**Hand-over after the customer visit: dual-head cartesian pick and place cell**

The customer makes small coloured turned parts. They are tipped into bins today and dent each other. He wants one guarded cell with two cartesian robots side by side. The left robot takes parts from its pallets and the right one sets them down on its own. The colour of each part is read on the way.

- Volume: 10 cells a year. Middle price class: cost counts, but not before reliability.
- Part: head 16 mm across and 4 mm high; stem 4 mm across and 4.5 mm long, with a 0.4 mm chamfer. Four colours. Other parts of this shape may weigh up to 0.1 kg.
- Pallets: 15 parts or more on each, none touching. Each station has one pallet in work and one waiting, which takes over within 4 s.
- Pace: one part from left to right every 10 s.
- The operator changes pallets by hand from behind, standing, at 850 to 1,050 mm above the floor. The cell may stop for this.
- Opening the guard or pressing an emergency stop halts all motion. If power fails, no head may drop, no part may fall and no pallet may move.
- Visitors lean on the front. A push of 200 N must not bring the guard against a robot.
- Size with the guard shut, everything included: at most 1,450 mm wide, 800 mm deep and 1,900 mm high.
- Mass: 200 kg, since the cell is moved between lines.
- Supply: single phase, 200 V AC, 900 W. No compressed air at the site.
- Place: clean, dry shop floor, 10 to 35 °C.

**Design reasoning**

**What one part goes through**

A part is lifted from a hole, carried to the front, read, and set into another hole. The grip must hold 0.1 kg, which is 1 N. The harder demand is position: a 4 mm stem has to find its hole. With 0.4 mm lead-ins on hole and stem, a 4.3 mm hole catches a stem up to 2.55 − 1.6 = 0.95 mm off centre. Everything from gripper to pallet shares that 0.95 mm.

Twenty places, five by four at 39 × 38 mm, leave at least 22 mm between heads and room for fingers. The grid spans 156 × 114 mm.

**Getting a part across**

The simplest transfer is one shared spot that both arms reach. The stations stand 550 mm apart, and with 250 mm of X stroke the two grippers come no closer than 300 mm. Closing that gap needs 150 mm more stroke each. An X slide would grow from 440 to 590 mm, and two in line would no longer fit the 550 mm pitch.

So a shuttle slide with 350 mm stroke runs across the front. It carries one part in an acetal nest past a colour sensor on a post. X and Y keep 250 mm each, enough for the front pallet and one end of the shuttle. Y has only 2 mm in hand at the nest.

**Bringing up the waiting pallet**

If the arm served both pallets, it would have to reach y = 494 mm instead of 266 mm. The X slide and its stand would move back by 228 mm, and the cell would be about 920 mm deep. That breaks the 800 mm limit.

A turntable swaps the pallets instead. Its 238 × 466 mm carrier sweeps a radius of about 257 mm, 7 mm clear of the stand's legs and 4 mm clear of the left stand's window frame. It passes only 19 − 9.5 − 8 = 1.5 mm above the screw heads on the legs' feet; the loaded carrier's sag and flatness have to be worked out against that. With 40 parts of 0.1 kg it weighs about 7.5 kg, so its inertia is 7.5 × (0.238² + 0.466²) / 12 = 0.17 kg m². Reaching 120°/s in 0.2 s takes 1.8 N m; the gear motor gives 3 N m.

The gears' backlash alone would let a pallet's corner move by 5 mm. Therefore the motor creeps a steel dog onto one of two hardened 8 mm pins, winds up the coupling's spider and closes its brake. A crossed roller bearing carries the table. Bearing and motor are centred in one turned housing, which drops into the base plate.

Each pallet is located by two tapered pins of 8 and 10 mm, so it seats one way only. A light beam grazes the rear pallet's top and shows whether it is missing, seated or raised.

**X and Y: screws, not belts**

X moves about 7 kg (estimate). At 5 m/s² that takes 35 N. A 50 W servo of 0.16 N m on a 20-tooth, 2 mm belt pulley would pull only 0.16 × 2π / 0.040 = 25 N, so a belt axis would need a gearbox. A 10 mm ball screw with 10 mm lead gives 0.16 × 2π × 0.9 / 0.010 = 90 N, and 500 mm/s at 3,000 rpm. The motor is folded beside the slide and drives the screw one to one through a short belt, which keeps the slide at 440 mm.

With the arm fully out, about 3.1 kg hangs 0.3 m ahead of the X guide and 2.8 kg at 0.12 m. That is 12 N m, or 6 N m on each of two carriages, about a twelfth of their static rating.

Rail and carriages lie against datum flanks in milled grooves, and the housings at both ends of the screw are dowelled to the base, so screw and guide are in line. The shuttle uses the same motor in line, with an 8 mm screw.

**Z and grip**

Z lifts about 0.8 kg, or 8 N. A small stepper with a ball screw of 5 mm lead gives 0.07 × 2π × 0.9 / 0.005 = 79 N at 125 mm/s, and its brake holds the head without power. The stainless rod runs in a plain bush; a 10 mm guide rod in a ball bush stops it turning.

There is no air, so the grippers are electric, with self-locking screws. Their 14 N holds 14 × 0.2 = 2.8 N by friction alone. Acetal fingers, hollowed to 16 mm, centre the head without marking it. The left gripper has two jaws, the right three.

**A stiff deck on a light frame**

Each station stands on its own aluminium plate, 500 × 565 × 18.2 mm, milled on both faces. Steel plates would bend a third as much, but the two would weigh 79 kg instead of 27 kg and put the cell 29 kg over its limit. The steady bend is taught in with the places; what counts is the change when the 3.1 kg head travels 0.25 m along Y, which is 7.6 N m. With the plate taken as a beam between its screws, 500 mm apart, and 435 mm wide beside the table's hole, that shifts the gripper by an estimated 7,600 × 500² / (3 × 69,000 × 218,000) = 0.04 mm of the stems' 0.95 mm.

Welded steel legs carry an aluminium top plate 315 mm up for the X slide.

The frame is bolted aluminium profile. A welded steel frame would need a jig and machining, which ten a year do not repay. The deck rails are 30 × 90 mm and sag an estimated 0.2 mm; 30 mm deep rails would sag some twenty times as much.

The guard is polycarbonate. Pushed inwards, the front pane bears on the frame all round. At 8 mm thick, 200 N in its middle gives 0.0147 × 200 × 790² / 116,000 = 16 mm. The nearest head stays 20 mm away.

**Making ten a year**

No mould or die pays back. Profiles and tubes are sawn; metal plates and sheets are laser-cut, then bent or drilled. Slide parts are milled from 6061 aluminium, and the long bases are cut on a router. Round parts are turned. Bearing seats and dowel holes that must agree are cut in one set-up. Guides, screws, motors, grippers, cable chains and controls are bought.

**Cables, current and stopping**

Four drive cables rise through each stand's right leg. One ends at the X motor, three ride the X chain and two go on through the Y chain, at bend radii of about 50 mm or more.

Stop button and flap switches act on a safety relay. It takes away the drivers' enable, then drops two contactors 0.2 s later. Controls and encoders have their own 24 V supply, so no axis loses its position at a stop.

**Building and servicing**

Frame and control plate come first, then deck, base plates, table drives and stands. The right robot goes on before the left, because its X cover strip slides in from over the left stand. Shuttle, door and guard follow. A dowelled head can be taken off and refitted without new teaching. The controls are reached through a locked rear door.

**Check against the brief**

- Parts and pallets: met; 20 on each, 22 mm apart, one pallet waiting.
- Pallet change in 4 s: 1.5 s at full speed plus ramps and creep; to be tested.
- One part in 10 s: the moves add up to 8 s; to be tested.
- Stem into hole: the base plate takes 0.04 of the 0.95 mm; the other errors have yet to be added up.
- Colour reading: to be tested.
- Payload of 0.1 kg: met by calculation, 0.1 × (9.8 + 5) = 1.5 of 2.8 N; grip friction to be tested.
- Pallet height: met, 937 mm (850 to 1,050).
- Guard and emergency stop: provided; stopping to be tested. The guard is one room, so one open flap stops both robots.
- Power failure: brakes and self-locking screws hold Z, tables and parts; to be tested.
- Push of 200 N: met by calculation, 16 of 20 mm.
- Size: met, about 1,298 × 694 × 1,708 mm (1,450 × 800 × 1,900). Flaps and door need free space behind.
- Mass: met by calculation. With steel base plates the parts would add up to about 229 kg; the aluminium ones make it 229 − 79 + 27 = 177 of 200 kg.
- Supply: 200 V as asked. With all drives at peak, (30.5 + 3.2) A × 24 V / 0.9 = 899 W: nothing in hand, to be measured. If it is more, the controller must stagger the axes' starts.
- 10 to 35 °C: to be tested.
- Price class: not costed; the parts list must be priced before release.
- Reliability: the life of guides, screws, belts and chain cables is still to be calculated.

Three weak spots remain. Over a pallet only the controller keeps the fingers off it: it limits Z to 47 mm, since they would touch 2.5 mm before the 50 mm stroke ends. A 4 mm ring under each Z rod's head must stop it there; it isn't in the model yet. The slides have a slit of up to 3 mm each side of their cover strip, so they suit only a clean place. A full 80 N push on the outer row would bend the carrier by about 1 mm, so a lower force limit for setting down has to be fixed in the Z drivers.

design.py (build123d, millimetres) builds the pieces and their assembly, and ends with product, the parts list, where each made piece names the folder of its shop programs. Its other words: bodies: what moves as one, the first standing still; joins: how the copies of a body hold; joints: a tree, each at 0 in the pose drawn; stops: copies that meet at the end of a range; loops: pins that close a linkage; couples: gears, screws, belts and cables; cables: drawn only; order: each copy with the way it comes from, and how far; show: about six seconds of the product at work; yearly: how many are made in a year; spec: the ratings, loads, sizes and flows of such a product; drives: what moves each axis; tools: tool points with their payload. Part 1 of 5:

FILE: design.py
"""Twin cartesian palletizer: two X-Y-Z robots with pallet turntables and one shuttle, on a guarded cabinet."""
import math
from types import SimpleNamespace as Sizes

from build123d import *

# ---------------------------------------------------------------- Sizes
# Heights count from the top of the base plates, y from their front edge, x from the middle of the cell or of a station.
DECK_HEIGHT = 900
STATIONS = {"left": -275, "right": 275}

# ISO metric threads, ISO 273 clearance holes, ISO 4762 and ISO 7380 heads (diameter, height, key), ISO 4032 nuts (flats, height)
PITCH = {2: 0.4, 3: 0.5, 4: 0.7, 5: 0.8, 6: 1, 8: 1.25}
TAP_DRILL = {3: 2.5, 4: 3.3, 5: 4.2, 6: 5, 8: 6.8}
CLEAR = {2: 2.4, 3: 3.4, 4: 4.5, 5: 5.5, 6: 6.6, 8: 9}
COUNTERBORE = {2: 4.1, 3: 6, 4: 7.5, 5: 9}
CAP_HEAD = {2: (3.8, 2, 1.5), 3: (5.5, 3, 2.5), 4: (7, 4, 3), 5: (8.5, 5, 4), 8: (13, 8, 6)}
BUTTON_HEAD = {3: (5.7, 1.65, 2), 4: (7.6, 2.2, 2.5), 5: (9.5, 2.75, 3), 6: (10.5, 3.3, 4), 8: (14, 4.4, 5)}
SUNK_HEAD = 2.24  # ISO 10642, times the thread
HEX_NUT = {3: (5.5, 2.4), 4: (7, 3.2), 5: (8, 4.7), 8: (13, 6.8)}
INSERT_NUT = {4: 5, 5: 6.2}  # ISO 10511, height over the nylon ring
DOWEL = Sizes(d=5, tight=4.98, slip=5.03, loose=5.1, length=10, proud=4)  # ISO 2338; loose: where two stand far apart
SMALL_DOWEL = Sizes(d=3, tight=2.98, slip=3.02, length=10, proud=5)  # ISO 2338
WASHERS = {"Pane washer": (5.3, 15, 1), "Contact washer": (5.1, 16, 1.2), "Thick washer": (8.4, 23, 4)}  # bore, diameter, thickness: ISO 7093, NF E 25-511, DIN 6340
FRAME_SCREW = Sizes(m=8, length=20, washer=15, t=0.8)  # with a captive DIN 6798 washer, whose teeth earth each profile to the next
LEAD_IN = 0.4
BEARINGS = {"686": Sizes(bore=6, ring=8.2, d=13, width=5), "688": Sizes(bore=8, ring=10.6, d=16, width=5)}
SHIM = 0.1  # between the outer rings of a pair: the retainer nips them, and the lock nut preloads the inner ones
SETTING_SHIM = Sizes(t=0.1, thinnest=0.05, thickest=0.35, step=0.05)  # under a pair, picked so that it stands 0.05 to 0.1 out of its seat
TAIL_PRESS = 0.006  # k5 journal of a floating bearing

# From the data sheets of the table motor, mains inlet, cable gland, torque hinge and cam lock
TABLE_MOTOR_D = 36  # gearbox diameter
TABLE_MOTOR_MOTOR = 35.8  # motor diameter
TABLE_MOTOR_GEAR = 39.5  # gearbox length, longer with each stage
TABLE_MOTOR_CAN = 57  # motor length behind it
TABLE_MOTOR_BRAKE = 22  # brake's length behind the motor
TABLE_MOTOR_ENC = 14  # encoder's length behind the brake, without its plug
TABLE_MOTOR_SHAFT = 8  # shaft diameter
TABLE_MOTOR_FLAT = 7  # shaft thickness at the flat
TABLE_MOTOR_CUT = 15  # length of the flat
TABLE_MOTOR_E = 20  # shaft length from the front face
TABLE_MOTOR_BOSS = 22  # centring boss diameter
TABLE_MOTOR_BH = 2.5  # centring boss height
TABLE_MOTOR_PCD = 28  # bolt circle
TABLE_MOTOR_N = 4  # tapped holes
TABLE_MOTOR_MS = 3  # thread of the holes
TABLE_MOTOR_DEEP = 7  # depth of the holes
INLET_W = 50  # overall width
INLET_H = 51.5  # overall height
INLET_CORE = 31  # width of the flange without its screw lugs
INLET_T = 3  # flange thickness
INLET_CUT_W = 27.5  # cut-out width
INLET_CUT_H = 47.5  # cut-out height
INLET_CUT_R = 2  # largest corner radius of the cut-out
INLET_SCREWS = [-20, 20]  # screws from the middle, along x; none if it snaps in
INLET_SCREW = 3.4  # screw hole, countersunk for M3
INLET_CLIPS = []  # sides with a snap, -1 and 1; none if it is screwed
INLET_PANEL = 5  # panel thickness (snap-in: exact, screwed: the most)
INLET_INLET_Y = -13.5  # middle of the inlet from the middle of the cut-out
INLET_FUSE_Y = [0.3]  # middle of the fuse drawer; none without a fuse
INLET_SWITCH_Y = 14  # middle of the switch
INLET_TILT = 9  # the rocker's tilt to either side
INLET_BEHIND = 24  # depth of the body behind the panel's outside
INLET_TAB = 4.8  # tab width, 0.8 thick
INLET_TAB_L = 8  # tab length
GLAND_D = 12  # entry thread, major diameter
GLAND_TL = 8  # length of the entry thread, from the hexagon
GLAND_RING = 1  # sealing ring under the hexagon, squeezed
GLAND_S = 15  # spanner size of body and dome nut
GLAND_H = 21  # height above the panel, tightened
GLAND_HEX = 5.0  # top of the body's hexagon above the panel
GLAND_NECK = 12.4  # neck inside the dome nut
GLAND_SEAL = 9.8  # outside of the seal
GLAND_CMAX = 7  # thickest cable
GLAND_NS = 18  # spanner size of the locknut
GLAND_NT = 5  # thickness of the locknut
GLAND_PANEL = 2  # panel between sealing ring and locknut, as drawn
HINGE_L = 50  # length along the pin
HINGE_W = 50  # width, open flat
HINGE_T = 6  # leaf thickness
HINGE_K = 13  # barrel diameter
HINGE_PIN = 6  # pin diameter
HINGE_SPLIT = 31.0  # length of the fixed leaf's barrel
HINGE_PX = 30  # screw pitch across the pin
HINGE_PY = 30  # screw pitch along the pin
HINGE_HOLE = 5.3  # screw hole
HINGE_SINK = 10.6  # countersink diameter
HINGE_HEADS = HINGE_T + (SUNK_HEAD * 5 - HINGE_SINK) / 2  # top of the screws' heads
CAM_LOCK_D = 19  # barrel's thread
CAM_LOCK_FLAT = 16  # barrel across its two flats
CAM_LOCK_L = 30  # barrel length under the head
CAM_LOCK_HEAD = 23  # head diameter
CAM_LOCK_HEADH = 2.5  # head height
CAM_LOCK_PLUG = 13  # plug diameter
CAM_LOCK_AF = 22  # nut across flats
CAM_LOCK_NUT = 3  # nut thickness
CAM_LOCK_DOOR = 2  # door thickness that the nut is drawn for
CAM_LOCK_CAM = 40  # cam length from the plug's axis
CAM_LOCK_CAMW = 16  # cam width
CAM_LOCK_CAMT = 2  # cam thickness
CAM_LOCK_OFFSET = 0  # cam's tip stands back from its root by; turned over, it stands forward
CAM_LOCK_SCREW = 8  # cam screw's head, across flats
CAM_LOCK_KEYW = 7.5  # key blade width
CAM_LOCK_KEYL = 16  # key blade length in the plug
LOCK = Sizes(lap=8, play=0.2, turn=90)

# Frame of 30 x 30 profile with 8 mm slots, and its skin
PROFILE = Sizes(size=30, corner=2, slot=8.2, lip=2.1, room=16.5, straight=4.7, depth=9, floor=8, key_hole=6.5, thread=24, foot_thread=26)
POST_X, POST_YS, POST_Z = 560, (-25, 595), (-870, 800)  # both ends
FOOT_H, FOOT_STUD = 21, 30  # the stud ends 6 under the low rails' key holes
LOW_Z, CONTROL_Z, MID_Z, TOP_Z = -840, -300, 335, 785  # rails
BASE = Sizes(half=250, depth=565, t=18.2, stock=19.05, screw_x=125, screw_ys=(35, 535), spare=((227, 32), (137, 32)), earth_y=150)  # milled on both faces
SHEET_T, PANE_T, PANE_HOLE = 1.52, 4, 7  # the holes leave a pane room to grow by 1 mm when warm
STIFF_PANE_T = 8
DECK_UNDER = -BASE.t - SHEET_T
DECK_RAIL_Z = DECK_UNDER - PROFILE.size / 2
DECK_RAIL_DROPS = (0, 30, 60)  # 30 x 90 profile, which sags 0.2 under the deck's 88 kg
INNER_X, OUTER_X = POST_X - PROFILE.size / 2, POST_X + PROFILE.size / 2
INNER_Y = (POST_YS[0] + PROFILE.size / 2, POST_YS[1] - PROFILE.size / 2)
OUTER_Y = (POST_YS[0] - PROFILE.size / 2, POST_YS[1] + PROFILE.size / 2)
BEARER_XS = [x + k * BASE.screw_x for x in STATIONS.values() for k in (-1, 1)]
PANEL = Sizes(bottom=LOW_Z - PROFILE.size / 2, top=-51, side_top=-33, screw_zs=(-80, -450, -810))
VENT = Sizes(length=70, width=5, pitch=(90, 14), count=(4, 4), y=285, zs=(-200, -720))
INLET_AT = (60, -600)  # IEC 60320 C14
EARTH = Sizes(x=-460, y=60, z=-690, floor_y=100, rail_x=-420, spot=20)  # the studs of panels and frame, each on an unpainted spot
LUG = Sizes(d=10, hole=5.3, t=0.8, reach=18, wire=3)
FRONT_PANE_Z, SIDE_PANE_Z = -50, -4
FRONT_PANE_SCREWS = [(x, z) for x in (-POST_X, POST_X) for z in (DECK_RAIL_Z, 400, 750)] + [(0, DECK_RAIL_Z), (0, TOP_Z)]
SIDE_PANE_SCREWS = [(y, z) for y in POST_YS for z in (30, 400, 750)]
REAR_PANE_SCREWS = [(x, z) for x in (-POST_X, POST_X) for z in (400, 750)]
LONG_PANEL_SCREWS = [(x, z) for x in (-POST_X, POST_X) for z in PANEL.screw_zs]
SIDE_PANEL_SCREWS = [(y, z) for y in POST_YS for z in PANEL.screw_zs]
FLOOR_SCREWS = [(x, y) for x in (-400, 400) for y in POST_YS]
ROOF_XS = (-450, 0, 450)
ROOF_SCREWS = [(x, y) for x in ROOF_XS for y in POST_YS]
FLAP = Sizes(bottom=-24, edge=550, axis_z=MID_Z - HINGE_PX / 2, gap=2, hinge_xs=(65, 485), knob=(275, 20), magnet_z=5)  # a loading flap behind each station
FLAP_RANGE = (0, 178)  # until the knob lies on the rear pane
PACKER = Sizes(size=(HINGE_L, 20), t=STIFF_PANE_T - PANE_T)  # brings a fixed leaf level with the flap
CATCH = Sizes(size=(46, 20, 14), screws=30, poles=(24, 10), strike=(56, 12, 1.5), strike_screws=44)  # magnetic, under the knob
CATCH_Z = DECK_UNDER + CATCH.size[2] / 2
DOOR_SWITCH = Sizes(size=(60, 13, 13), screws=44, sink=(10, 4), x=480, gap=3)  # face to face with its magnet
SWITCH_BRACKET = Sizes(length=90, foot=26, height=33, t=1.9, screws=76)
SWITCH_BRACKET_Y = OUTER_Y[1] - 2 * DOOR_SWITCH.size[2] - DOOR_SWITCH.gap - SWITCH_BRACKET.t
DOOR = Sizes(size=(1084, 709), depth=PROFILE.size, relief=5, z=-467.5, hinges=540, range=(0, 180))  # the cabinet's back, hinged at the left
DOOR_LOCK_X = INNER_X + LOCK.lap - CAM_LOCK_CAM
DOOR_STOP = Sizes(x=(-25, 10), height=50, t=3.04, screws=30, z=-400)  # on the right rear post
BUTTON_SHELF = Sizes(y=(40, 540), width=140, top=-5, flange=26, t=3.04, screw_ys=(70, 180, 290, 400, 510))
BUTTON_BOX = Sizes(size=(75, 140), base=52, lid=16, wall=3, corner=8, at=((-636, 160), (-644, 420)), posts=(61, 126), screws=90, buttons=50, hole=22.3, outlet_z=20, knock_out=(24, GLAND_PANEL))
STOP_COLLAR = 22
SHUTTLE_CABLE_AT, SENSOR_CABLE_AT, DOOR_CABLE_AT = (347, -6), (-12, 100), (535, 530)  # through the deck sheet
BUTTON_CABLE_HOLES = [(552, -70), (564, -100)]  # y, z in the left panel
INLET_SINK = 6.4
GLAND_HOLE = 12.2  # EN 62444 M12 x 1.5

# Stand
LEG = Sizes(w=63.5, d=76.2, wall=3.2, corner=4.8, front=487)
LEG_X, LEG_Y = BASE.half - LEG.w / 2, LEG.front + LEG.d / 2
LEG_PLATE = Sizes(inner=162, y=(425, BASE.depth), t=9.5, stock=12.7, screws=((220, 442), (174, 442), (174, 532)))  # faced and drilled after welding
LEG_DOWELS = ((198, 498), (238, 552))  # inside the tube
RIB = Sizes(x=241, front=430, t=6.35, gap=2.5, gap_length=50, gap_zs=(75, 160, 245))  # open between its stitch welds
TOP = Sizes(z=315, t=9.53, y=(322, 567))
LEG_LENGTH = TOP.z - TOP.t - 2 * LEG_PLATE.t
CABLE_WAY = 40  # down through each leg
CABLE_BUSH = Sizes(hole=32, bore=28, flange=36, t=1.5, barb=0.5, tip=3)  # in the top plate
WINDOW = Sizes(z=(20, 290), t=2.28, half=150, opening=(35, 268), corner=15, rim=173, rim_t=3, lap=1, screw_x=158, screw_zs=(31, 274), leg_zs=(60, 250), slot=6)
BEAM = Sizes(size=(20, 11, 32), lens=7, lens_z=-7.5, screws=25.4, cable_z=85, lamp=(8, 5))
GROMMET = Sizes(hole=10, bore=7, d=14, lip=2)

# Turntable and pallets
TABLE_Y, TABLE_RANGE = 302, (0, 180)
TABLE_BEARING_D = 20  # bore
TABLE_BEARING_OD = 70  # outer diameter
TABLE_BEARING_B = 12  # width
TABLE_BEARING_PITCH = 41.5  # rollers' circle
TABLE_BEARING_ROLLER = 4.8  # roller diameter, about
TABLE_BEARING_N = 6  # holes in each ring
TABLE_BEARING_PCI = 28  # inner ring's holes' circle
TABLE_BEARING_TH = 3  # inner ring's thread, right through
TABLE_BEARING_PCO = 57  # outer ring's holes' circle
TABLE_BEARING_HOLE = 3.4  # outer ring's screw hole
TABLE_BEARING_HEAD = 6.5  # counterbore diameter
TABLE_BEARING_SINK = 3.3  # counterbore depth
RING = Sizes(bore=TABLE_BEARING_D, width=TABLE_BEARING_B, inner=TABLE_BEARING_PCI, outer=TABLE_BEARING_PCO, sink=TABLE_BEARING_SINK, hole=47, z=3)  # crossed roller bearing
GEAR_MOTOR = Sizes(flat=TABLE_MOTOR_FLAT - TABLE_MOTOR_SHAFT / 2, plug=(-7, -137))
HOUSING = Sizes(d=64, flange=88, flange_t=7, circle=79, bottom=-43, floor=4, key_hole=9)
HUB = Sizes(bottom=-11, stub=12, flat=5, flat_top=1, flange=36, top=19, pilot=4, play=0.02)
TABLE_COUPLING = Sizes(d=30, length=35, hub=11, bore_depth=12.5, slit=1, screw_x=-10.5, seat=4)
TABLE_SENSOR = Sizes(d=8, pitch=1, length=40, hole=8.5, nut=(13, 4), at=(9, 96), gap=1.5)  # under the dog's leading edge at each stop
STOP_PIN = Sizes(d=8, tight=7.98, length=24, proud=12, y=80)  # ISO 8734
DOG = Sizes(size=(20, 44), t=12.7, screws=24)
CARRIER = Sizes(size=(238, 466), t=4.76, corner=12)
BOSS = Sizes(d=40, h=6.5, sink=3.3, edge=1)
SEAT = Sizes(size=(198, 186), t=8, screws=(170, 150))
PALLET = Sizes(size=(228, 190), t=4.76, offset=135, pitch=(39, 38), count=(5, 4), hole=4.3, pin=(105, 76), pin_play=0.2, spare_hole=7, eye_y=55)
PALLET_TOP = HUB.top + CARRIER.t + SEAT.t + PALLET.t
BEAM_Z = PALLET_TOP - BEAM.lens_z  # a seated pallet shades half of the beam, a raised one all of it
PIN = Sizes(ds=(8, 10), length=19, straight=SEAT.t + 2, stem=5.03, stem_length=4.5, taper=1.5)  # unequal, so that a pallet seats one way only
SAMPLE = Sizes(d=16, h=4, stem=4, stem_length=4.5, edge=0.8)
SAMPLE_COLOURS = {  # rows from the front to the rear
    "left": ("Purple Green Blue Red Purple", "Green Blue Red Purple Green", "Blue Red Purple Green Blue", "Red Purple Green Blue Red"),
    "right": ("Red Blue Blue Purple Red", "Blue Green Red Red Blue", "Green Purple Purple Blue Green", "Purple Red Green Green Purple")}

# Slides: x runs from the front cap's face to the motor end
CAP_T, RAIL_SEAT, STRIP_T, LEAD = 8, 5, 0.76, 10
GUIDE_FIT, CARRIAGE_SEAT = 0.2, 1.5  # the rail lies in a groove of the base, the carriages in one of the slider; all the play is on one side
SLIDE_EDGE, SLIDE_GAP = (1, 3), 0.5  # a base's lower and upper bevels; room beside the slider and its necks
SEAM = Sizes(width=1.2, depth=0.6)
STRIP_CLAMP = Sizes(size=(7, 32), screws=22)
WIDE = Sizes(  # X and Y
    half=36, height=47, end=398, axis=33, seams=(8, 22), end_screws=((28.5, 25), (28.5, 4.5)), end_dowel=(30, 15), floor=7,
    mount=Sizes(m=4, y=20.5, xs=(40, 170, 298, 348), dowel_xs=(105, 323)),
    strip=Sizes(half=21.5, end=407, screw_xs=(4, 402.5)),
    rail=Sizes(size=15, start=10.5, length=385, height=10, waist=12.6, pitch=40, count=10, sink=4.5, top=16, gap=4, width=32, block=43.4, over=58.8, holes=(25, 25), deep=4, screw="M3x10"),
    screw=Sizes(d=10, shoulder=404, bearing="688", pitch=1, drive=6, drive_length=16.5, flats=12),
    nut=Sizes(d=20, length=20, flange=36, flats=22, t=5, circle=28),
    slider=Sizes(x=(-53, 58), carriages=(-29, 31), half=24, channel=14.5, floor=45, wing=48.5, top=60, m=4, holes=(64, 39), head=42.5),
    cover=Sizes(size=57.15, wall=2, screws=(46.4, 46.4), length=70))
NARROW = Sizes(  # shuttle
    half=26, height=39, end=462, axis=26, seams=(7, 15), end_screws=((22.5, 22), (22.5, 4.5)), end_dowel=(22, 12), floor=6.5,
    mount=Sizes(m=3, y=14.5, xs=(55, 230, 370), dowel_xs=()),
    strip=Sizes(half=16, end=461, screw_xs=(4, 457)),
    rail=Sizes(size=9, start=13, length=420, height=6.5, waist=7.4, pitch=20, count=21, sink=3.5, top=10, gap=2, width=20, block=29.9, over=39.9, holes=(16, 15), deep=3, screw="M3x8"),
    screw=Sizes(d=8, shoulder=440, bearing="686", pitch=0.75, drive=5, drive_length=10.5, flats=10),
    nut=Sizes(d=18, length=20, flange=31, flats=20, t=4, circle=25),
    slider=Sizes(x=(-33, 19), carriages=(0,), half=18, channel=11, floor=37.5, wing=40.5, top=45, m=3, holes=(26, 29), head=32.5),
    cover=Sizes(size=50.8, wall=1.6, screws=(34, 18), length=68))
NUT_ANGLES = (30, 150, 210, 330)
LOCK_NUT = Sizes(collar=2.3, length=5.5)
SHAFT_FLAT = 0.5
SERVO = Sizes(size=40, length=56, flange=5, pilot=30, pilot_h=2.5, circle=46, shaft=8, shaft_length=25, outlet=8, rear_thread=10)  # 40 mm servo flange
PLUG = Sizes(d=12, length=10, nose=9, nose_length=5, key=3.5, barb=0.4, play=0.05, outlet=(6, 9), outlet_z=7, hole=14)  # push-pull, for winding, brake and encoder
BELT_CASE = Sizes(length=40, height=62, motor=70, far=99, wall=16, pocket=(-20, 93, 11, 55), recess=(48, 41), recess_depth=10, lid_screws=((-30, 57), (93, 57), (93, 5), (-18, 5)), pulley=22)
COUPLING_CASE = Sizes(length=30, half=27, height=52, nose_z=7, room=21, shoulder=1.5, side_hole=(471, 9.5), slope=((NARROW.end, 41), (NARROW.end + 26, 52)))
COUPLING = Sizes(d=19, start=456, length=23, screws=(3.5, 19))
RETAINER = Sizes(size=(34, 20), t=1.9, hole=11.4, screws=25)
BUMPER = Sizes(d=19, hole=13.5, t=10)  # met 2 past each end of the stroke; it can give 7 before metal meets
PULLEY = Sizes(hub=16, hub_length=7, flange=1, face=7, pitch=2, groove=0.555, line=0.254, back=0.376, belt=6, teeth=30, z_teeth=20)  # GT2
BELT_SET = Sizes(slack=3, take_up=1.5, play=0.2)  # a folded motor slides in its slots: in to take the belt, out to tension it
MOTOR_STRAP = Sizes(d=18, hole=11, end=8, t=4.76)
BELT_LINE = PULLEY.hub_length + PULLEY.flange + PULLEY.face / 2
MOTOR_CAP_T, COVER_CORNER, KEY_HOLE = 5, 3, 3.6
PILLAR_M = 3  # both threads, major diameter
PILLAR_PITCH = 0.5  # thread pitch
PILLAR_L = 50  # length of the hexagon, the height that it gives
PILLAR_STUD = 6  # stud length
PILLAR_AF = 5.5  # width across flats
PILLAR_DEPTH = 6  # female thread depth
BOOT = Sizes(hole=10, d=13, tip=8.5, bore=6.2, length=20, lip=1.5)
X_ORIGIN, X_HOME, X_RANGE = (-231, 363, TOP.z), 328, (-250, 0)
Y_HOME, Y_RANGE = 316, (-238, 12)
SHUTTLE_ORIGIN, SHUTTLE_HOME, SHUTTLE_RANGE = (-279, 6, 6), 407, (-350, 0)
SHUTTLE_BAR = Sizes(x=(-246, 214), lip=9, screw_xs=(-190, -70, 60, 170), screw_y=16)
SHUTTLE_BRACKET = Sizes(x=(10, 112), z=(20, 43), ears=((10, 27), (75, 97)), ear_z=49, t=3.04, screws=((29, 30), (100, 30)))  # behind the shuttle's left end
SHUTTLE_TABLE = Sizes(size=(90, 50), t=2, skirt=5)
NEST = Sizes(size=44, h=10, corner=7, hole_y=12, sink=4)
SENSOR_POST = Sizes(x=-54, y=80, width=36, height=158, foot=42, t=4.76, corner=8, screws=18, screw_y=30, sensor_x=6, sensor_z=99, tag=(100, 17, 1), tag_z=142)
COLOUR_SENSOR = Sizes(size=(14, 20, 28), screws=18, screw_y=-12, nose=9)
SENSOR_BRACKET = Sizes(foot=16, arm=18, z=(-14, 25), screws=((-10, -5), (-10, 19)))  # counts from the middle of the sensor's left rear edge

# Arm: the adapter counts from the middle of the X slider's top, the head from that of the Y slider
ADAPTER = Sizes(x=(-45, 60), t=18, ledge_x=38, ledge_z=6.5, sink=8, shelf_screws=((45, -26), (54, -10), (45, 22)))
Y_ORIGIN = (0, -WIDE.mount.dowel_xs[1], ADAPTER.t)
Y_SHELF = Sizes(x=(39, 94), y=(-243, 30), t=4.76)
HEAD = Sizes(t=10, left=-52, front=-106, rear=38, drop=96, foot_right=19, foot_rear=-51, knee=-56, heel=-23, sink=4.5, top_ys=(-94, -32, 30), foot_ys=(-93, -64))
HEAD_DOWELS = Sizes(top_ys=(-80, 16), foot_ys=(-101.5, -55.5), z_unit=((17, 0), (-23, -19)))  # the head comes off and goes back without new teaching
CHAIN_ARM = Sizes(x=(-4, 34, 92), y=(-25, 5), t=3.04, rise=23, screws=((4, -18), (4, -2)))
CHAIN_SEAT = Sizes(x=(-18, 50), y=(52, 94), t=7.94, screw_xs=(30, 42), screw_y=83)
X_SHELF = Sizes(x=(-215, 0), w=44.45, h=31.75, screw_xs=(-145, -50))

# Cable chains
CHAIN = Sizes(pitch=35, height=28, width=42, side=6, bar=2.5, eye=22, pin=8, play=0.1, swing=44, links=10, screws=16, lanes=10)
MOTOR_CABLE, FEEDER_Z = 5, -205
CHAIN_TIE = Sizes(width=2.5, t=1, head=4)
TIED_Z = CHAIN.height / 2 - CHAIN.bar - MOTOR_CABLE / 2  # in an end link the cables are tied up against the bar
X_CHAIN = Sizes(fixed=-39, moving=80, y=436)
Y_CHAIN = Sizes(fixed=-99, moving=-41, x=70)
X_CHAIN_LOW = TOP.z + X_SHELF.h + CHAIN.height / 2
X_CHAIN_RISE = WIDE.slider.top + ADAPTER.t + BELT_CASE.height + CHAIN_SEAT.t - X_SHELF.h
Y_CHAIN_LOW = ADAPTER.ledge_z + Y_SHELF.t + CHAIN.height / 2
Y_CHAIN_RISE = ADAPTER.t + WIDE.slider.top + HEAD.t + CHAIN_ARM.rise - ADAPTER.ledge_z - Y_SHELF.t

# Z unit
Z_BODY = Sizes(size=44, length=98, bore=29, play=0.05, screws=32, case_screws=((7, -18), (-7, 18)), clip=(-14, -16), hole_zs=(-16, -80))
Z_CASE = Sizes(x=(-72, 23), half=24, height=24.5, floor=4, motor=-48, spigot=8, pocket=((-65.5, -29), (-17, 17)), run=22, pulley=8, sink=5, nut_room=(14, 0.4), lid_screws=((-68.5, -9), (-68.5, 9)))
Z_ORIGIN = (-6, -79, -HEAD.drop - HEAD.t - SHEET_T - Z_CASE.height)
Z_MOTOR = Sizes(size=35, length=84, pilot=22, pilot_h=2, screws=26, shaft=5, shaft_length=20, outlet=-32, socket=20.5)  # NEMA 14
Z_COVER = Sizes(size=47.625, wall=1.6, screws=(Z_MOTOR.screws, Z_MOTOR.screws), length=93)
Z_SCREW = Sizes(d=8, length=82, bearing="686", pitch=0.75, drive=5, drive_length=16, flats=10, lead=5)
Z_RETAINER = Sizes(d=28, screws=20.5)
Z_NUT = Sizes(d=14, length=12, flange=27, flats=18, t=4, circle=21)
Z_ROD = Sizes(top=-20.5, flange=28, flange_t=23.5, d=20, length=100.5, spigot=12, spigot_length=4, bore=9, bore_depth=74, thread=12, play=0.04)
Z_NOSE = Sizes(t=14, front=-59, front_t=8, pilot=3, sink=4, bush=23, bush_length=15, bush_press=0.04)
GUIDE = Sizes(y=-47, d=10, length=84, bush=19, bush_play=0.02, bush_length=29, bush_in=16, half=16, block_y=(-58.5, -28), height=59, slot=12, screws=((-10, -33), (10, -33)))
MOUNT = Sizes(half=14, y=(-58, 14), t=20, sink=5.5)
Z_RANGE = (-50, 0)  # a pick from the pallet leaves 3.5 in hand
GRIPPER_Z = Z_ROD.top - Z_ROD.length - MOUNT.t
GRIPPER = Sizes(y=-23, width=36, depth=22, body=52, guide=12, pilot=10, pilot_h=2, screws=18, socket=(-25, -16), stroke=3, pin_zs=(-24, -31, -38), circle=29, beside=29, sink=4)
JAW = Sizes(r=(5, 10), width=6, foot=(6, 16), foot_width=9, foot_z=(-57, -54), tip=-78, screw_zs=(-68.5, -74.5))
JAW_ANGLES = {"left": (45, 225), "right": (30, 150, 270)}
WEDGE = Sizes(d=16, z=(-53, -45), cone=3.5)
GRIP_SWITCH = Sizes(x=(16, 27), width=9, z=(-62, -28))  # on the right gripper
FINGER = Sizes(r=(7, 15), width=10, z=(-65, -96), seat=8, gap=GRIPPER.stroke / 2)  # it meets the part at half stroke
SLEEVE = Sizes(top=(-33, -34.5, -52), lean=20, outline=((4, 0), (7, 5), (10.5, 12), (10.5, 30), (6, 44), (4, 68)), bore=5.2)
CLIP = Sizes(reach=12, stand=5.5, bore=5.2, t=0.8, width=10)
TIE = Sizes(z=-64, width=3.6, t=1.1)
HOLDER = Sizes(foot=(14, 14, 1.5), stand=14, wall=1.2, width=4, head_at=(12.5, 74))

BACK_PLATE = Sizes(size=(760, 564), t=3.04, screw_x=340)
DIN_RAIL = Sizes(length=680, width=35, hat=27, height=7.5, t=1, vs=(150, -30), screw_us=(-325, 27, 325))  # EN 60715 top hat 35 x 7.5
DRIVER_SIZE, DRIVER_PITCH = (26, 110, 80), 54
CONTROLS = {"Controller": ((130, 90, 75), -250), "Safety relay": ((45, 100, 110), -150), "Circuit protector": ((88, 80, 95), -70),
            "Second contactor": ((45, 80, 90), 15), "Contactor": ((45, 80, 90), 65), "Terminal block": ((42, 60, 45), 120), "Control breaker": ((18, 85, 70), 155),
            "Control supply": ((32, 100, 100), 192), "Noise filter": ((40, 90, 60), 240), "Breaker": ((36, 85, 70), 290)}
EARTH_BAR = Sizes(size=(9, 124, 10), at=(310, -190), screws=112, ways=9, pitch=11, wire_z=6)
SUPPLY = Sizes(size=(295, 127, 41), at=(-75, -195), screws=(220, 50), step=17)

UP, DOWN, LEFT, RIGHT, FRONT, BACK = (0, 0, 1), (0, 0, -1), (-1, 0, 0), (1, 0, 0), (0, -1, 0), (0, 1, 0)
LOW = (Align.CENTER, Align.CENTER, Align.MIN)
CUT = Mode.SUBTRACT


# ---------------------------------------------------------------- Features that many pieces share
def facing(at, way, across=None):
    """A place whose z axis points that way."""
    return Plane(origin=at, z_dir=way, x_dir=across).location


def corners(width, depth, u=0, v=0):
    return [(u + i * width / 2, v + j * depth / 2) for i in (-1, 1) for j in (-1, 1)]


def pair(distance):
    return (-distance / 2, distance / 2)


def on_circle(d, angles, u=0, v=0):
    return [(u + d / 2 * math.cos(math.radians(a)), v + d / 2 * math.sin(math.radians(a))) for a in angles]


def at_x(x, points):
    return [(x, u, v) for u, v in points]


def at_y(y, points):
    return [(u, y, v) for u, v in points]


def at_z(z, points):
    return [(u, v, z) for u, v in points]


def rect(u, v, radius=0, mode=Mode.ADD):
    """A rectangle between limits, in the open sketch."""
    with Locations((sum(u) / 2, sum(v) / 2)):
        if radius:
            RectangleRounded(abs(u[1] - u[0]), abs(v[1] - v[0]), radius, mode=mode)
        else:
            Rectangle(abs(u[1] - u[0]), abs(v[1] - v[0]), mode=mode)


def circles(points, d):
    """Round holes in the open sketch."""
    with Locations(*points):
        Circle(d / 2, mode=CUT)


def block(x, y, z, mode=Mode.ADD):
    with Locations((sum(x) / 2, sum(y) / 2, sum(z) / 2)):
        Box(abs(x[1] - x[0]), abs(y[1] - y[0]), abs(z[1] - z[0]), mode=mode)


def boss(points, way, d, length):
    with Locations(*[facing(p, way) for p in points]):
        Cylinder(d / 2, length, align=LOW)


def drill(points, way, d, depth, lead_in=0):
    with Locations(*[facing(p, way) for p in points]):
        Cylinder(d / 2, depth, align=LOW, mode=CUT)
        if lead_in:
            Cone(d / 2 + lead_in, d / 2, lead_in, align=LOW, mode=CUT)


def tap_through(points, way, m, depth):
    drill(points, way, m, depth)


def tap_blind(points, way, m, depth):
    drill(points, way, m, depth)
    drill(points, way, TAP_DRILL[m], depth + 3 * PITCH[m])


def counterbore(points, way, m, depth, sink):
    drill(points, way, CLEAR[m], depth)
    drill(points, way, COUNTERBORE[m], sink)


def countersink(points, way, m, depth):
    drill(points, way, CLEAR[m], depth, lead_in=(SUNK_HEAD * m - CLEAR[m]) / 2)


def slots(points, way, along, d, depth, lead_in=0):
    """Holes for a folded motor, drawn out toward the screw that it drives; along points away from that screw."""
    with BuildPart(mode=Mode.PRIVATE) as cutter:
        for width, height, taper in [(d, depth, 0)] + [(d + 2 * lead_in, lead_in, 45)] * bool(lead_in):
            with BuildSketch(), Locations(((BELT_SET.take_up - BELT_SET.slack) / 2, 0)):
                SlotCenterToCenter(BELT_SET.slack + BELT_SET.take_up, width)
            extrude(amount=height, taper=taper)
    with Locations(*[facing(p, way, along) for p in points]):
        add(cutter.part, mode=CUT)


def dowel_seats(points, way, pin):
    drill(points, way, pin.tight, pin.length - pin.proud + 1, LEAD_IN)


def dowel_holes(points, way, pin, depth=None):
    drill(points, way, pin.slip, depth or pin.proud + 0.5, LEAD_IN)


def turned(*outline):
    """Revolves (radius, z) points about z, in the open part."""
    with BuildSketch(Plane.XZ) as half:
        with BuildLine():
            Polyline(*outline, close=True)
        make_face()
    revolve(half.sketch, axis=Axis.Z)


# ---------------------------------------------------------------- Cabinet and guard
def slotted_profile(plane, drops=(0,)):
    """drops: how far each of its cores lies under the origin."""
    p, face = PROFILE, PROFILE.size / 2
    flank = [(face, p.slot / 2), (face - p.lip, p.slot / 2), (face - p.lip, p.room / 2), (face - p.straight, p.room / 2), (face - p.depth, p.floor / 2)]
    slots = [(drop, angle) for drop in drops for angle in (0, 180)] + [(0, 90), (drops[-1], 270)]
    with BuildSketch(plane) as section:
        rect(pair(p.size), (-face - drops[-1], face), p.corner)
        with Locations(*[Pos(0, -drop) * Rot(0, 0, angle) for drop, angle in slots]):
            Polygon(*flank, *[(u, -v) for u, v in flank[::-1]], align=None, mode=CUT)
        circles([(0, -drop) for drop in drops], TAP_DRILL[8])
        for drop in drops[1:]:
            with Locations((0, face - drop)):
                RectangleRounded(p.size - 2 * p.lip, p.size - p.room - 2 * p.lip, 1, mode=CUT)
    return section.sketch


def make_post():
    with BuildPart() as post:
        extrude(slotted_profile(Plane.XY.offset(POST_Z[0])), amount=POST_Z[1] - POST_Z[0])
        drill([(0, 0, POST_Z[0])], UP, 8, PROFILE.foot_thread)
        # A key reaches the rails' screws through these holes.
        deck = [DECK_RAIL_Z - drop for drop in DECK_RAIL_DROPS]
        drill([(-PROFILE.size / 2, 0, z) for z in (LOW_Z, CONTROL_Z, *deck, MID_Z, TOP_Z)], RIGHT, PROFILE.key_hole, PROFILE.size)
        drill([(0, -PROFILE.size / 2, z) for z in (LOW_Z, DECK_UNDER, TOP_Z)], BACK, PROFILE.key_hole, PROFILE.size)
    return post.part


def long_profile(drops):
    with BuildPart() as rail:
        extrude(slotted_profile(Plane.YZ, drops), amount=INNER_X, both=True)
        drill([(-INNER_X, 0, -drop) for drop in drops], RIGHT, 8, PROFILE.thread)
        drill([(INNER_X, 0, -drop) for drop in drops], LEFT, 8, PROFILE.thread)
    return rail.part


def make_long_rail():
    return long_profile((0,))


def make_deck_rail():
    with BuildPart() as rail:
        add(long_profile(DECK_RAIL_DROPS))
        drill([(x, -PROFILE.size / 2, 0) for x in BEARER_XS], BACK, PROFILE.key_hole, PROFILE.size)
    return rail.part


def make_side_rail():
    with BuildPart() as rail:
        extrude(slotted_profile(Plane.XZ.offset(-INNER_Y[1])), amount=INNER_Y[1] - INNER_Y[0])
        drill([(0, INNER_Y[0], 0)], BACK, 8, PROFILE.thread)
        drill([(0, INNER_Y[1], 0)], FRONT, 8, PROFILE.thread)
    return rail.part


def make_bearer():
    with BuildPart() as bearer:
        add(make_side_rail())
        drill([(0, y, PROFILE.size / 2) for y in BASE.screw_ys], DOWN, CLEAR[8], PROFILE.size)
    return bearer.part


def panel(u, v, t, screws, hole=CLEAR[5]):
    with BuildPart() as sheet:
        with BuildSketch():
            rect(u, v, 2)
            circles(screws, hole)
        extrude(amount=t)
    return sheet.part


def make_long_panel():
    return panel((-OUTER_X, OUTER_X), (PANEL.bottom, PANEL.top), SHEET_T, LONG_PANEL_SCREWS + [(EARTH.x, EARTH.z)])


def make_right_panel():
    with BuildPart() as side:
        add(panel(OUTER_Y, (PANEL.bottom, PANEL.side_top), SHEET_T, SIDE_PANEL_SCREWS + [(EARTH.y, EARTH.z)]))
        with BuildSketch():
            with Locations(*[(VENT.y, z) for z in VENT.zs]), GridLocations(*VENT.pitch, *VENT.count):
                SlotOverall(VENT.length, VENT.width)
        extrude(amount=SHEET_T, mode=CUT)
    return side.part


def make_left_panel():
    with BuildPart() as side:
        add(make_right_panel())
        with BuildSketch(), Locations(INLET_AT):
            RectangleRounded(INLET_CUT_W, INLET_CUT_H, 1)
        extrude(amount=SHEET_T, mode=CUT)
        drill([(INLET_AT[0] + u, INLET_AT[1], 0) for u in INLET_SCREWS], UP, CLEAR[3], SHEET_T)
        drill(at_z(0, BUTTON_CABLE_HOLES), UP, GLAND_HOLE, SHEET_T)
    return side.part


def make_floor_panel():
    return panel((1 - INNER_X, INNER_X - 1), OUTER_Y, SHEET_T, FLOOR_SCREWS + [(EARTH.x, EARTH.floor_y)])


def deck_grommets():
    return [SENSOR_CABLE_AT] + [(k * DOOR_CABLE_AT[0], DOOR_CABLE_AT[1]) for k in (-1, 1)]


def make_deck_sheet():
    with BuildPart() as sheet:
        with BuildSketch():
            rect((1 - INNER_X, INNER_X - 1), (INNER_Y[0] + 1, INNER_Y[1] - 1), 2)
            circles([(x, y) for x in BEARER_XS for y in BASE.screw_ys], CLEAR[8])
            circles([(x, TABLE_Y) for x in STATIONS.values()], HOUSING.d + 8)
            circles([(x + u, TABLE_Y + v) for x in STATIONS.values() for u, v in table_sensors()], 2 * TABLE_SENSOR.nut[0])
            circles([(x + u, LEG_Y) for x in STATIONS.values() for u in (-LEG_X, LEG_X)], CABLE_WAY + 8)
            circles([(x, BASE.earth_y) for x in STATIONS.values()], CABLE_WAY + 8)
            circles(deck_grommets(), GROMMET.hole)
            with Locations((SHUTTLE_CABLE_AT[0], INNER_Y[0])):
                RectangleRounded(16, 24, 4, mode=CUT)
        extrude(amount=SHEET_T)
    return sheet.part


def hinge_screws(leaf, k=1):
    """leaf: 1 the fixed one, -1 the flap's; k: 1 the right flap, -1 the left."""
    return [(k * x + u, FLAP.axis_z + leaf * HINGE_PX / 2) for x in FLAP.hinge_xs for u in pair(HINGE_PY)]


def door_screws(k=1):
    return [k * DOOR_SWITCH.x + u for u in pair(DOOR_SWITCH.screws)]


def bracket_screws(k):
    return [k * DOOR_SWITCH.x + u for u in pair(SWITCH_BRACKET.screws)]


def catch_screws(k):
    return [k * FLAP.knob[0] + u for u in pair(CATCH.screws)]


def strike_screws(k=1):
    return [(k * FLAP.knob[0] + u, CATCH_Z) for u in pair(CATCH.strike_screws)]


def make_front_pane():
    return panel((-OUTER_X, OUTER_X), (FRONT_PANE_Z, POST_Z[1]), STIFF_PANE_T, FRONT_PANE_SCREWS, PANE_HOLE)


def make_side_pane():
    return panel(OUTER_Y, (SIDE_PANE_Z, POST_Z[1]), PANE_T, SIDE_PANE_SCREWS, PANE_HOLE)


def make_rear_pane():
    return panel((-OUTER_X, OUTER_X), (FLAP.axis_z + FLAP.gap, POST_Z[1]), PANE_T, REAR_PANE_SCREWS + hinge_screws(1, -1) + hinge_screws(1), PANE_HOLE)


def make_roof_pane():  # keeps an arm from reaching over the guard
    return panel((-OUTER_X, OUTER_X), OUTER_Y, PANE_T, ROOF_SCREWS, PANE_HOLE)


def make_flap():  # the left one is the right one turned over
    magnet = [(x, FLAP.magnet_z) for x in door_screws()]
    return panel((FLAP.gap, FLAP.edge), (FLAP.bottom, FLAP.axis_z - FLAP.gap), STIFF_PANE_T, hinge_screws(-1) + magnet + strike_screws() + [FLAP.knob])


def make_hinge_packer():
    return panel(*map(pair, PACKER.size), PACKER.t, [(u, 0) for u in pair(HINGE_PY)])


def bent_angle(plane, long_leg, short_leg, t):
    """Section of a sheet with one bend; its outer corner is the origin, and the signs say where the legs point."""
    u, v = math.copysign(t, long_leg), math.copysign(t, short_leg)
    with BuildSketch(plane) as section:
        rect((0, long_leg), (0, v))
        rect((0, u), (0, short_leg))
        fillet(section.vertices().sort_by_distance((u, v, 0))[0], t)
        fillet(section.vertices().sort_by_distance((0, 0, 0))[0], 2 * t)
    return section.sketch


def make_switch_bracket():
    b = SWITCH_BRACKET
    with BuildPart() as bracket:
        extrude(bent_angle(Plane.YZ, b.foot, b.height, b.t), amount=b.length / 2, both=True)
        drill([(x, POST_YS[1] - SWITCH_BRACKET_Y, 0) for x in pair(b.screws)], UP, CLEAR[5], b.t)
        drill([(x, 0, FLAP.magnet_z - DECK_UNDER) for x in pair(DOOR_SWITCH.screws)], BACK, CLEAR[5], b.t)
    return bracket.part


def door_hinge_screws(leaf):
    """leaf: 1 the post's, -1 the door's; counted from the door's middle."""
    return [(-INNER_X - leaf * HINGE_PX / 2, z + v) for z in pair(DOOR.hinges) for v in pair(HINGE_PY)]


def door_holes():
    return door_hinge_screws(-1) + [(EARTH.x, EARTH.z - DOOR.z)]


def make_cabinet_door():  # a pan
    d, t = DOOR, SHEET_T
    with BuildPart() as door:
        for plane, (span, length) in ((Plane.XZ, d.size), (Plane.YZ, d.size[::-1])):
            with BuildSketch(plane):
                rect(pair(span), (0, 2 * d.depth), 2 * t)
                rect(pair(span - 2 * t), (t, 2 * d.depth - t), t, CUT)
                rect(pair(span), (d.depth, 2 * d.depth), mode=CUT)
            extrude(amount=length / 2 - d.relief, both=True)
        drill(at_z(0, door_holes()), UP, CLEAR[5], t)
        with BuildSketch(), Locations((DOOR_LOCK_X, 0)):
            Circle((CAM_LOCK_D + LOCK.play) / 2)
            Rectangle(2 * CAM_LOCK_D, CAM_LOCK_FLAT + LOCK.play, mode=Mode.INTERSECT)
        extrude(amount=t, mode=CUT)
    return door.part


def make_door_stop():
    return panel(DOOR_STOP.x, pair(DOOR_STOP.height), DOOR_STOP.t, [(0, v) for v in pair(DOOR_STOP.screws)])


def box_screws():
    return [(x, y + v) for x, y in BUTTON_BOX.at for v in pair(BUTTON_BOX.screws)]


def make_button_shelf():
    s = BUTTON_SHELF
    with BuildPart() as shelf:
        extrude(bent_angle(Plane.XZ.offset(-s.y[1]), -s.width, -s.flange, s.t), amount=s.y[1] - s.y[0], dir=FRONT)
        drill([(0, y, DECK_UNDER - s.top) for y in s.screw_ys], LEFT, CLEAR[5], s.t)
        drill([(x + OUTER_X, y, 0) for x, y in box_screws()], DOWN, CLEAR[4], s.t)
    return shelf.part


def din_screws():
    return [(u, v) for u in DIN_RAIL.screw_us for v in DIN_RAIL.vs]


def earth_bar_screws():
    return [(EARTH_BAR.at[0], EARTH_BAR.at[1] + v) for v in pair(EARTH_BAR.screws)]


def make_back_plate():
    with BuildPart() as plate:
        with BuildSketch():
            RectangleRounded(*BACK_PLATE.size, 3)
            circles(corners(2 * BACK_PLATE.screw_x, CONTROL_Z - LOW_Z), CLEAR[5])
            circles(corners(*SUPPLY.screws, *SUPPLY.at), CLEAR[4])
            circles(din_screws() + earth_bar_screws(), CLEAR[4])
        extrude(amount=-BACK_PLATE.t)
    return plate.part


# ---------------------------------------------------------------- Base plates and stands
def leg_screws():
    return [(k * x, y) for k in (-1, 1) for x, y in LEG_PLATE.screws]


def leg_dowels():
    return [(k * x, y) for k in (-1, 1) for x, y in LEG_DOWELS]


def stop_pins():
    """The carrier's dog meets one at each end of the half turn."""
    return [((DOG.size[0] + STOP_PIN.d) / 2, y) for y in (STOP_PIN.y, -STOP_PIN.y)]


def table_sensors():
    return [(TABLE_SENSOR.at[0], y) for y in pair(2 * TABLE_SENSOR.at[1])]


def housing_screws(y=0):
    return on_circle(HOUSING.circle, range(45, 360, 90), 0, y)


def base_plate(station):
    middle = STATIONS[station]
    with BuildPart() as plate:
        with BuildSketch():
            rect((-BASE.half, BASE.half), (0, BASE.depth), 2)
            circles([(0, TABLE_Y)], HOUSING.d + 0.5)
            circles([(-LEG_X, LEG_Y), (LEG_X, LEG_Y)], CABLE_BUSH.hole)
        extrude(amount=-BASE.t)
        tap_through(at_z(0, leg_screws()), DOWN, 8, BASE.t)
        dowel_seats(at_z(0, leg_dowels()), DOWN, DOWEL)
        tap_blind([(x, y, -BASE.t) for x in pair(2 * BASE.screw_x) for y in BASE.screw_ys], UP, 8, 11.5)
        tap_blind(at_z(0, housing_screws(TABLE_Y)), DOWN, 4, 11)
        tap_blind([(x - middle, SHUTTLE_BAR.screw_y, 0) for x in SHUTTLE_BAR.screw_xs if x * middle > 0], DOWN, 4, 8)
        drill([(x, TABLE_Y + y, 0) for x, y in stop_pins()], DOWN, STOP_PIN.tight, BASE.t, LEAD_IN)
        drill([(x, TABLE_Y + y, 0) for x, y in table_sensors()], DOWN, TABLE_SENSOR.hole, BASE.t)
        tap_blind([(0, BASE.earth_y, -BASE.t)], UP, 5, 10)
        tap_blind([(math.copysign(x, middle), y, 0) for x, y in BASE.spare], DOWN, 4, 9)
        if station == "left":
            tap_blind([(SENSOR_POST.x - middle + u, SENSOR_POST.y + SENSOR_POST.screw_y, 0) for u in pair(SENSOR_POST.screws)], DOWN, 4, 9)
    return plate.part


def make_left_base_plate():
    return base_plate("left")


def make_right_base_plate():
    return base_plate("right")


def make_leg():
    with BuildPart() as leg:
        with BuildSketch(Plane.XY.offset(LEG_PLATE.t)):
            RectangleRounded(LEG.w, LEG.d, LEG.corner)
            RectangleRounded(LEG.w - 2 * LEG.wall, LEG.d - 2 * LEG.wall, LEG.corner - LEG.wall, mode=CUT)
        extrude(amount=LEG_LENGTH)
        tap_through([(0, -LEG.d / 2, BEAM_Z + v) for v in pair(BEAM.screws)], BACK, 3, LEG.wall)
        drill([(0, -LEG.d / 2, BEAM.cable_z)], BACK, GROMMET.hole, LEG.wall)
        tap_through([(0, LEG.d / 2, z) for z in WINDOW.leg_zs], FRONT, 3, LEG.wall)
    return leg.part


def leg_plate(hole):
    with BuildPart() as plate:
        with BuildSketch():
            rect((LEG_PLATE.inner, BASE.half), LEG_PLATE.y, 2)
            circles([(LEG_X, LEG_Y)], CABLE_WAY)
            circles(LEG_PLATE.screws, hole)
        extrude(amount=LEG_PLATE.t)
    return plate.part


def make_leg_foot():
    with BuildPart() as foot:
        add(leg_plate(CLEAR[8]))
        dowel_holes(at_z(0, LEG_DOWELS), UP, DOWEL, LEG_PLATE.t)
        dowel_holes(at_z(LEG_PLATE.t, LEG_DOWELS), DOWN, DOWEL, LEG_PLATE.t)  # a left leg has it turned over
    return foot.part


def make_leg_head():  # tapped M6
    return leg_plate(6)


def make_leg_rib():
    with BuildPart() as rib:
        with BuildSketch():
            rect((RIB.front, LEG.front), (LEG_PLATE.t, LEG_PLATE.t + LEG_LENGTH))
            with Locations(*[(LEG.front, z) for z in RIB.gap_zs]):
                RectangleRounded(2 * RIB.gap, RIB.gap_length, 1.5, mode=CUT)
        extrude(amount=RIB.t)
    return rib.part


def slide_screws(s):
    return [(x, y) for x in s.mount.xs for y in pair(2 * s.mount.y)]


def make_top_plate():
    x0, y0, _ = X_ORIGIN
    with BuildPart() as plate:
        with BuildSketch():
            rect((-BASE.half, BASE.half), TOP.y, 2)
            circles([(LEG_X, LEG_Y)], CABLE_BUSH.hole)
        extrude(amount=-TOP.t)
        countersink(at_z(0, leg_screws()), DOWN, 6, TOP.t)
        tap_through([(x0 + x, y0 + y, 0) for x, y in slide_screws(WIDE)], DOWN, 4, TOP.t)
        drill([(x0 + x, y0 + WIDE.mount.y, 0) for x in WIDE.mount.dowel_xs], DOWN, DOWEL.tight, TOP.t, LEAD_IN)
        drill([(x, X_CHAIN.y, 0) for x in X_SHELF.screw_xs], DOWN, CLEAR[4], TOP.t)
    return plate.part


def window_screws():
    return [(x, z) for x in pair(2 * WINDOW.screw_x) for z in WINDOW.screw_zs]


def make_window_frame():
    with BuildPart() as frame:
        with BuildSketch():
            rect((-BASE.half, BASE.half), WINDOW.z, 2)
            rect((-WINDOW.half, WINDOW.half), WINDOW.opening, WINDOW.corner, CUT)
            circles(window_screws(), CLEAR[5])
            with Locations(*[(x, z) for x in (-LEG_X, LEG_X) for z in WINDOW.leg_zs]):
                SlotOverall(WINDOW.slot, CLEAR[3], mode=CUT)
        extrude(amount=WINDOW.t)
    return frame.part


def make_window_rim():
    """Pallets are changed through the window; the rim keeps hands off the steel's edge."""
    w = WINDOW
    with BuildPart() as rim:
        with BuildSketch():
            rect(pair(2 * w.rim), w.z, 2)
            rect(pair(2 * (w.half - w.lap)), (w.opening[0] + w.lap, w.opening[1] - w.lap), w.corner - w.lap, CUT)
            circles(window_screws(), PANE_HOLE)
        extrude(amount=w.rim_t)
    return rim.part


# ---------------------------------------------------------------- Turntables and pallets
def make_table_hub():
    r, stub, seat, top, c = (RING.bore - HUB.play) / 2, (HUB.stub - HUB.play) / 2, RING.z + RING.width, HUB.top + HUB.pilot, LEAD_IN
    with BuildPart() as hub:
        turned((0, HUB.bottom), (stub - c, HUB.bottom), (stub, HUB.bottom + c), (stub, RING.z), (r - c, RING.z), (r, RING.z + c), (r, seat),
               (HUB.flange / 2, seat), (HUB.flange / 2, HUB.top), (r, HUB.top), (r, top - c), (r - c, top), (0, top))
        block((HUB.flat, HUB.stub), pair(HUB.stub), (HUB.bottom, HUB.flat_top), CUT)
        drill(at_z(HUB.top, on_circle(RING.inner, range(0, 360, 60))), DOWN, CLEAR[3], HUB.top - seat)
    return hub.part


def clamp_screws():
    """Where the heads bear in the table coupling: at the hub's end, and at the motor's."""
    c = TABLE_COUPLING
    return [(c.screw_x, c.seat, z) for z in (-c.hub / 2, c.hub / 2 - c.length)]

def make_table_housing():
    """Holds the crossed roller bearing and the gear motor on one axis."""
    h, c = HOUSING, LEAD_IN
    with BuildPart() as housing:
        turned((0, h.bottom), (h.d / 2 - c, h.bottom), (h.d / 2, h.bottom + c), (h.d / 2, 0), (h.flange / 2, 0), (h.flange / 2, h.flange_t), (0, h.flange_t))
        drill([(0, 0, h.flange_t)], DOWN, TABLE_BEARING_OD, h.flange_t - RING.z, c)
        drill([(0, 0, h.bottom + h.floor)], UP, RING.hole, h.flange_t - h.bottom)
        drill([(0, 0, h.bottom)], UP, TABLE_MOTOR_BOSS + HUB.play, h.floor, c)
        drill(at_z(h.bottom, on_circle(TABLE_MOTOR_PCD, range(45, 360, 90))), UP, CLEAR[3], h.floor)
        tap_blind(at_z(RING.z, on_circle(RING.outer, range(0, 360, 60))), DOWN, 3, 9)
        drill(at_z(0, housing_screws()), UP, CLEAR[4], h.flange_t)
        drill(clamp_screws()[1:], BACK, h.key_hole, h.d / 2)
    return housing.part


def pallet_pins(y=0):
    return [(k * PALLET.pin[0], y + k * PALLET.pin[1]) for k in (-1, 1)]


def pallet_places():
    """Row by row, from the front left."""
    (across, along), (columns, rows) = PALLET.pitch, PALLET.count
    return [((i - (columns - 1) / 2) * across, (j - (rows - 1) / 2) * along) for j in range(rows) for i in range(columns)]


def make_carrier():
    with BuildPart() as carrier:
        with BuildSketch():
            RectangleRounded(*CARRIER.size, CARRIER.corner)
            circles([(0, 0)], RING.bore)
            circles(on_circle(RING.inner, range(0, 360, 60)), CLEAR[3])
        extrude(amount=CARRIER.t)
        for y in pair(2 * PALLET.offset):
            tap_through(at_z(CARRIER.t, corners(*SEAT.screws, 0, y)), DOWN, 4, CARRIER.t)
            drill(at_z(CARRIER.t, pallet_pins(y)), DOWN, DOWEL.d, CARRIER.t, LEAD_IN)
        countersink([(0, STOP_PIN.y + v, CARRIER.t) for v in pair(DOG.screws)], DOWN, 5, CARRIER.t)
    return carrier.part


def make_table_dog():
    with BuildPart() as dog:
        with BuildSketch():
            RectangleRounded(*DOG.size, 3)
        extrude(amount=DOG.t)
        tap_through([(0, v, DOG.t) for v in pair(DOG.screws)], DOWN, 5, DOG.t)
    return dog.part


def make_table_boss():
    with BuildPart() as cap:
        Cylinder(BOSS.d / 2, BOSS.h, align=LOW)
        chamfer(cap.edges().sort_by(Axis.Z)[-1], BOSS.edge)
        counterbore(at_z(BOSS.h, on_circle(RING.inner, range(0, 360, 60))), DOWN, 3, BOSS.h, BOSS.sink)
    return cap.part


def make_pallet_seat():
    with BuildPart() as seat:
        with BuildSketch():
            RectangleRounded(*SEAT.size, 2)
        extrude(amount=SEAT.t)
        countersink(at_z(SEAT.t, corners(*SEAT.screws)), DOWN, 4, SEAT.t)
    return seat.part


def make_pallet():
    x, y = PALLET.pin
    with BuildPart() as pallet:
        with BuildSketch():
            RectangleRounded(*PALLET.size, 3)
            circles([(k * x, k * v) for k in (-1, 1) for v in (-y, 0, PALLET.eye_y)], PALLET.spare_hole)
            for place, d in zip(pallet_pins(), PIN.ds):
                circles([place], d + PALLET.pin_play)
        extrude(amount=PALLET.t)
        drill(at_z(PALLET.t, pallet_places()), DOWN, PALLET.hole, PALLET.t, LEAD_IN)
    return pallet.part


def pallet_pin(d):
    """It tapers from just above the seat, so a pallet that is lifted by one edge comes free."""
    p, c = PIN, LEAD_IN
    with BuildPart() as pin:
        turned((0, -p.stem_length), (p.stem / 2 - c, -p.stem_length), (p.stem / 2, c - p.stem_length), (p.stem / 2, 0),
               (d / 2, 0), (d / 2, p.straight), (d / 2 - p.taper, p.length), (0, p.length))
    return pin.part


def make_pallet_pin():
    return pallet_pin(PIN.ds[0])


def make_key_pin():
    return pallet_pin(PIN.ds[1])


# ---------------------------------------------------------------- Ball screw slides: X, Y and shuttle
def end_screws(s):
    return [(k * y, z) for y, z in s.end_screws for k in (-1, 1)]


def end_dowels(s):
    return [(y, s.end_dowel[1]) for y in pair(2 * s.end_dowel[0])]


def rail_screws(s):
    r = s.rail
    return [(r.start + r.length / 2 + (i - (r.count - 1) / 2) * r.pitch, 0) for i in range(r.count)]


def strip_screws(s, end):
    return [(s.strip.screw_xs[end], y) for y in pair(STRIP_CLAMP.screws)]


def carriage_screws(s, x=0):
    return [hole for u in s.slider.carriages for hole in corners(*s.rail.holes, x + u)]


def servo_screws(y, z, turn=0):
    """turn: 90 for a motor that points the other way."""
    return on_circle(SERVO.circle, (45 + turn, 225 + turn), y, z)


def guide_groove(width):
    """The first flank is the datum: rail or carriage is pressed against it while its screws are tightened."""
    return (-width / 2, width / 2 + GUIDE_FIT)
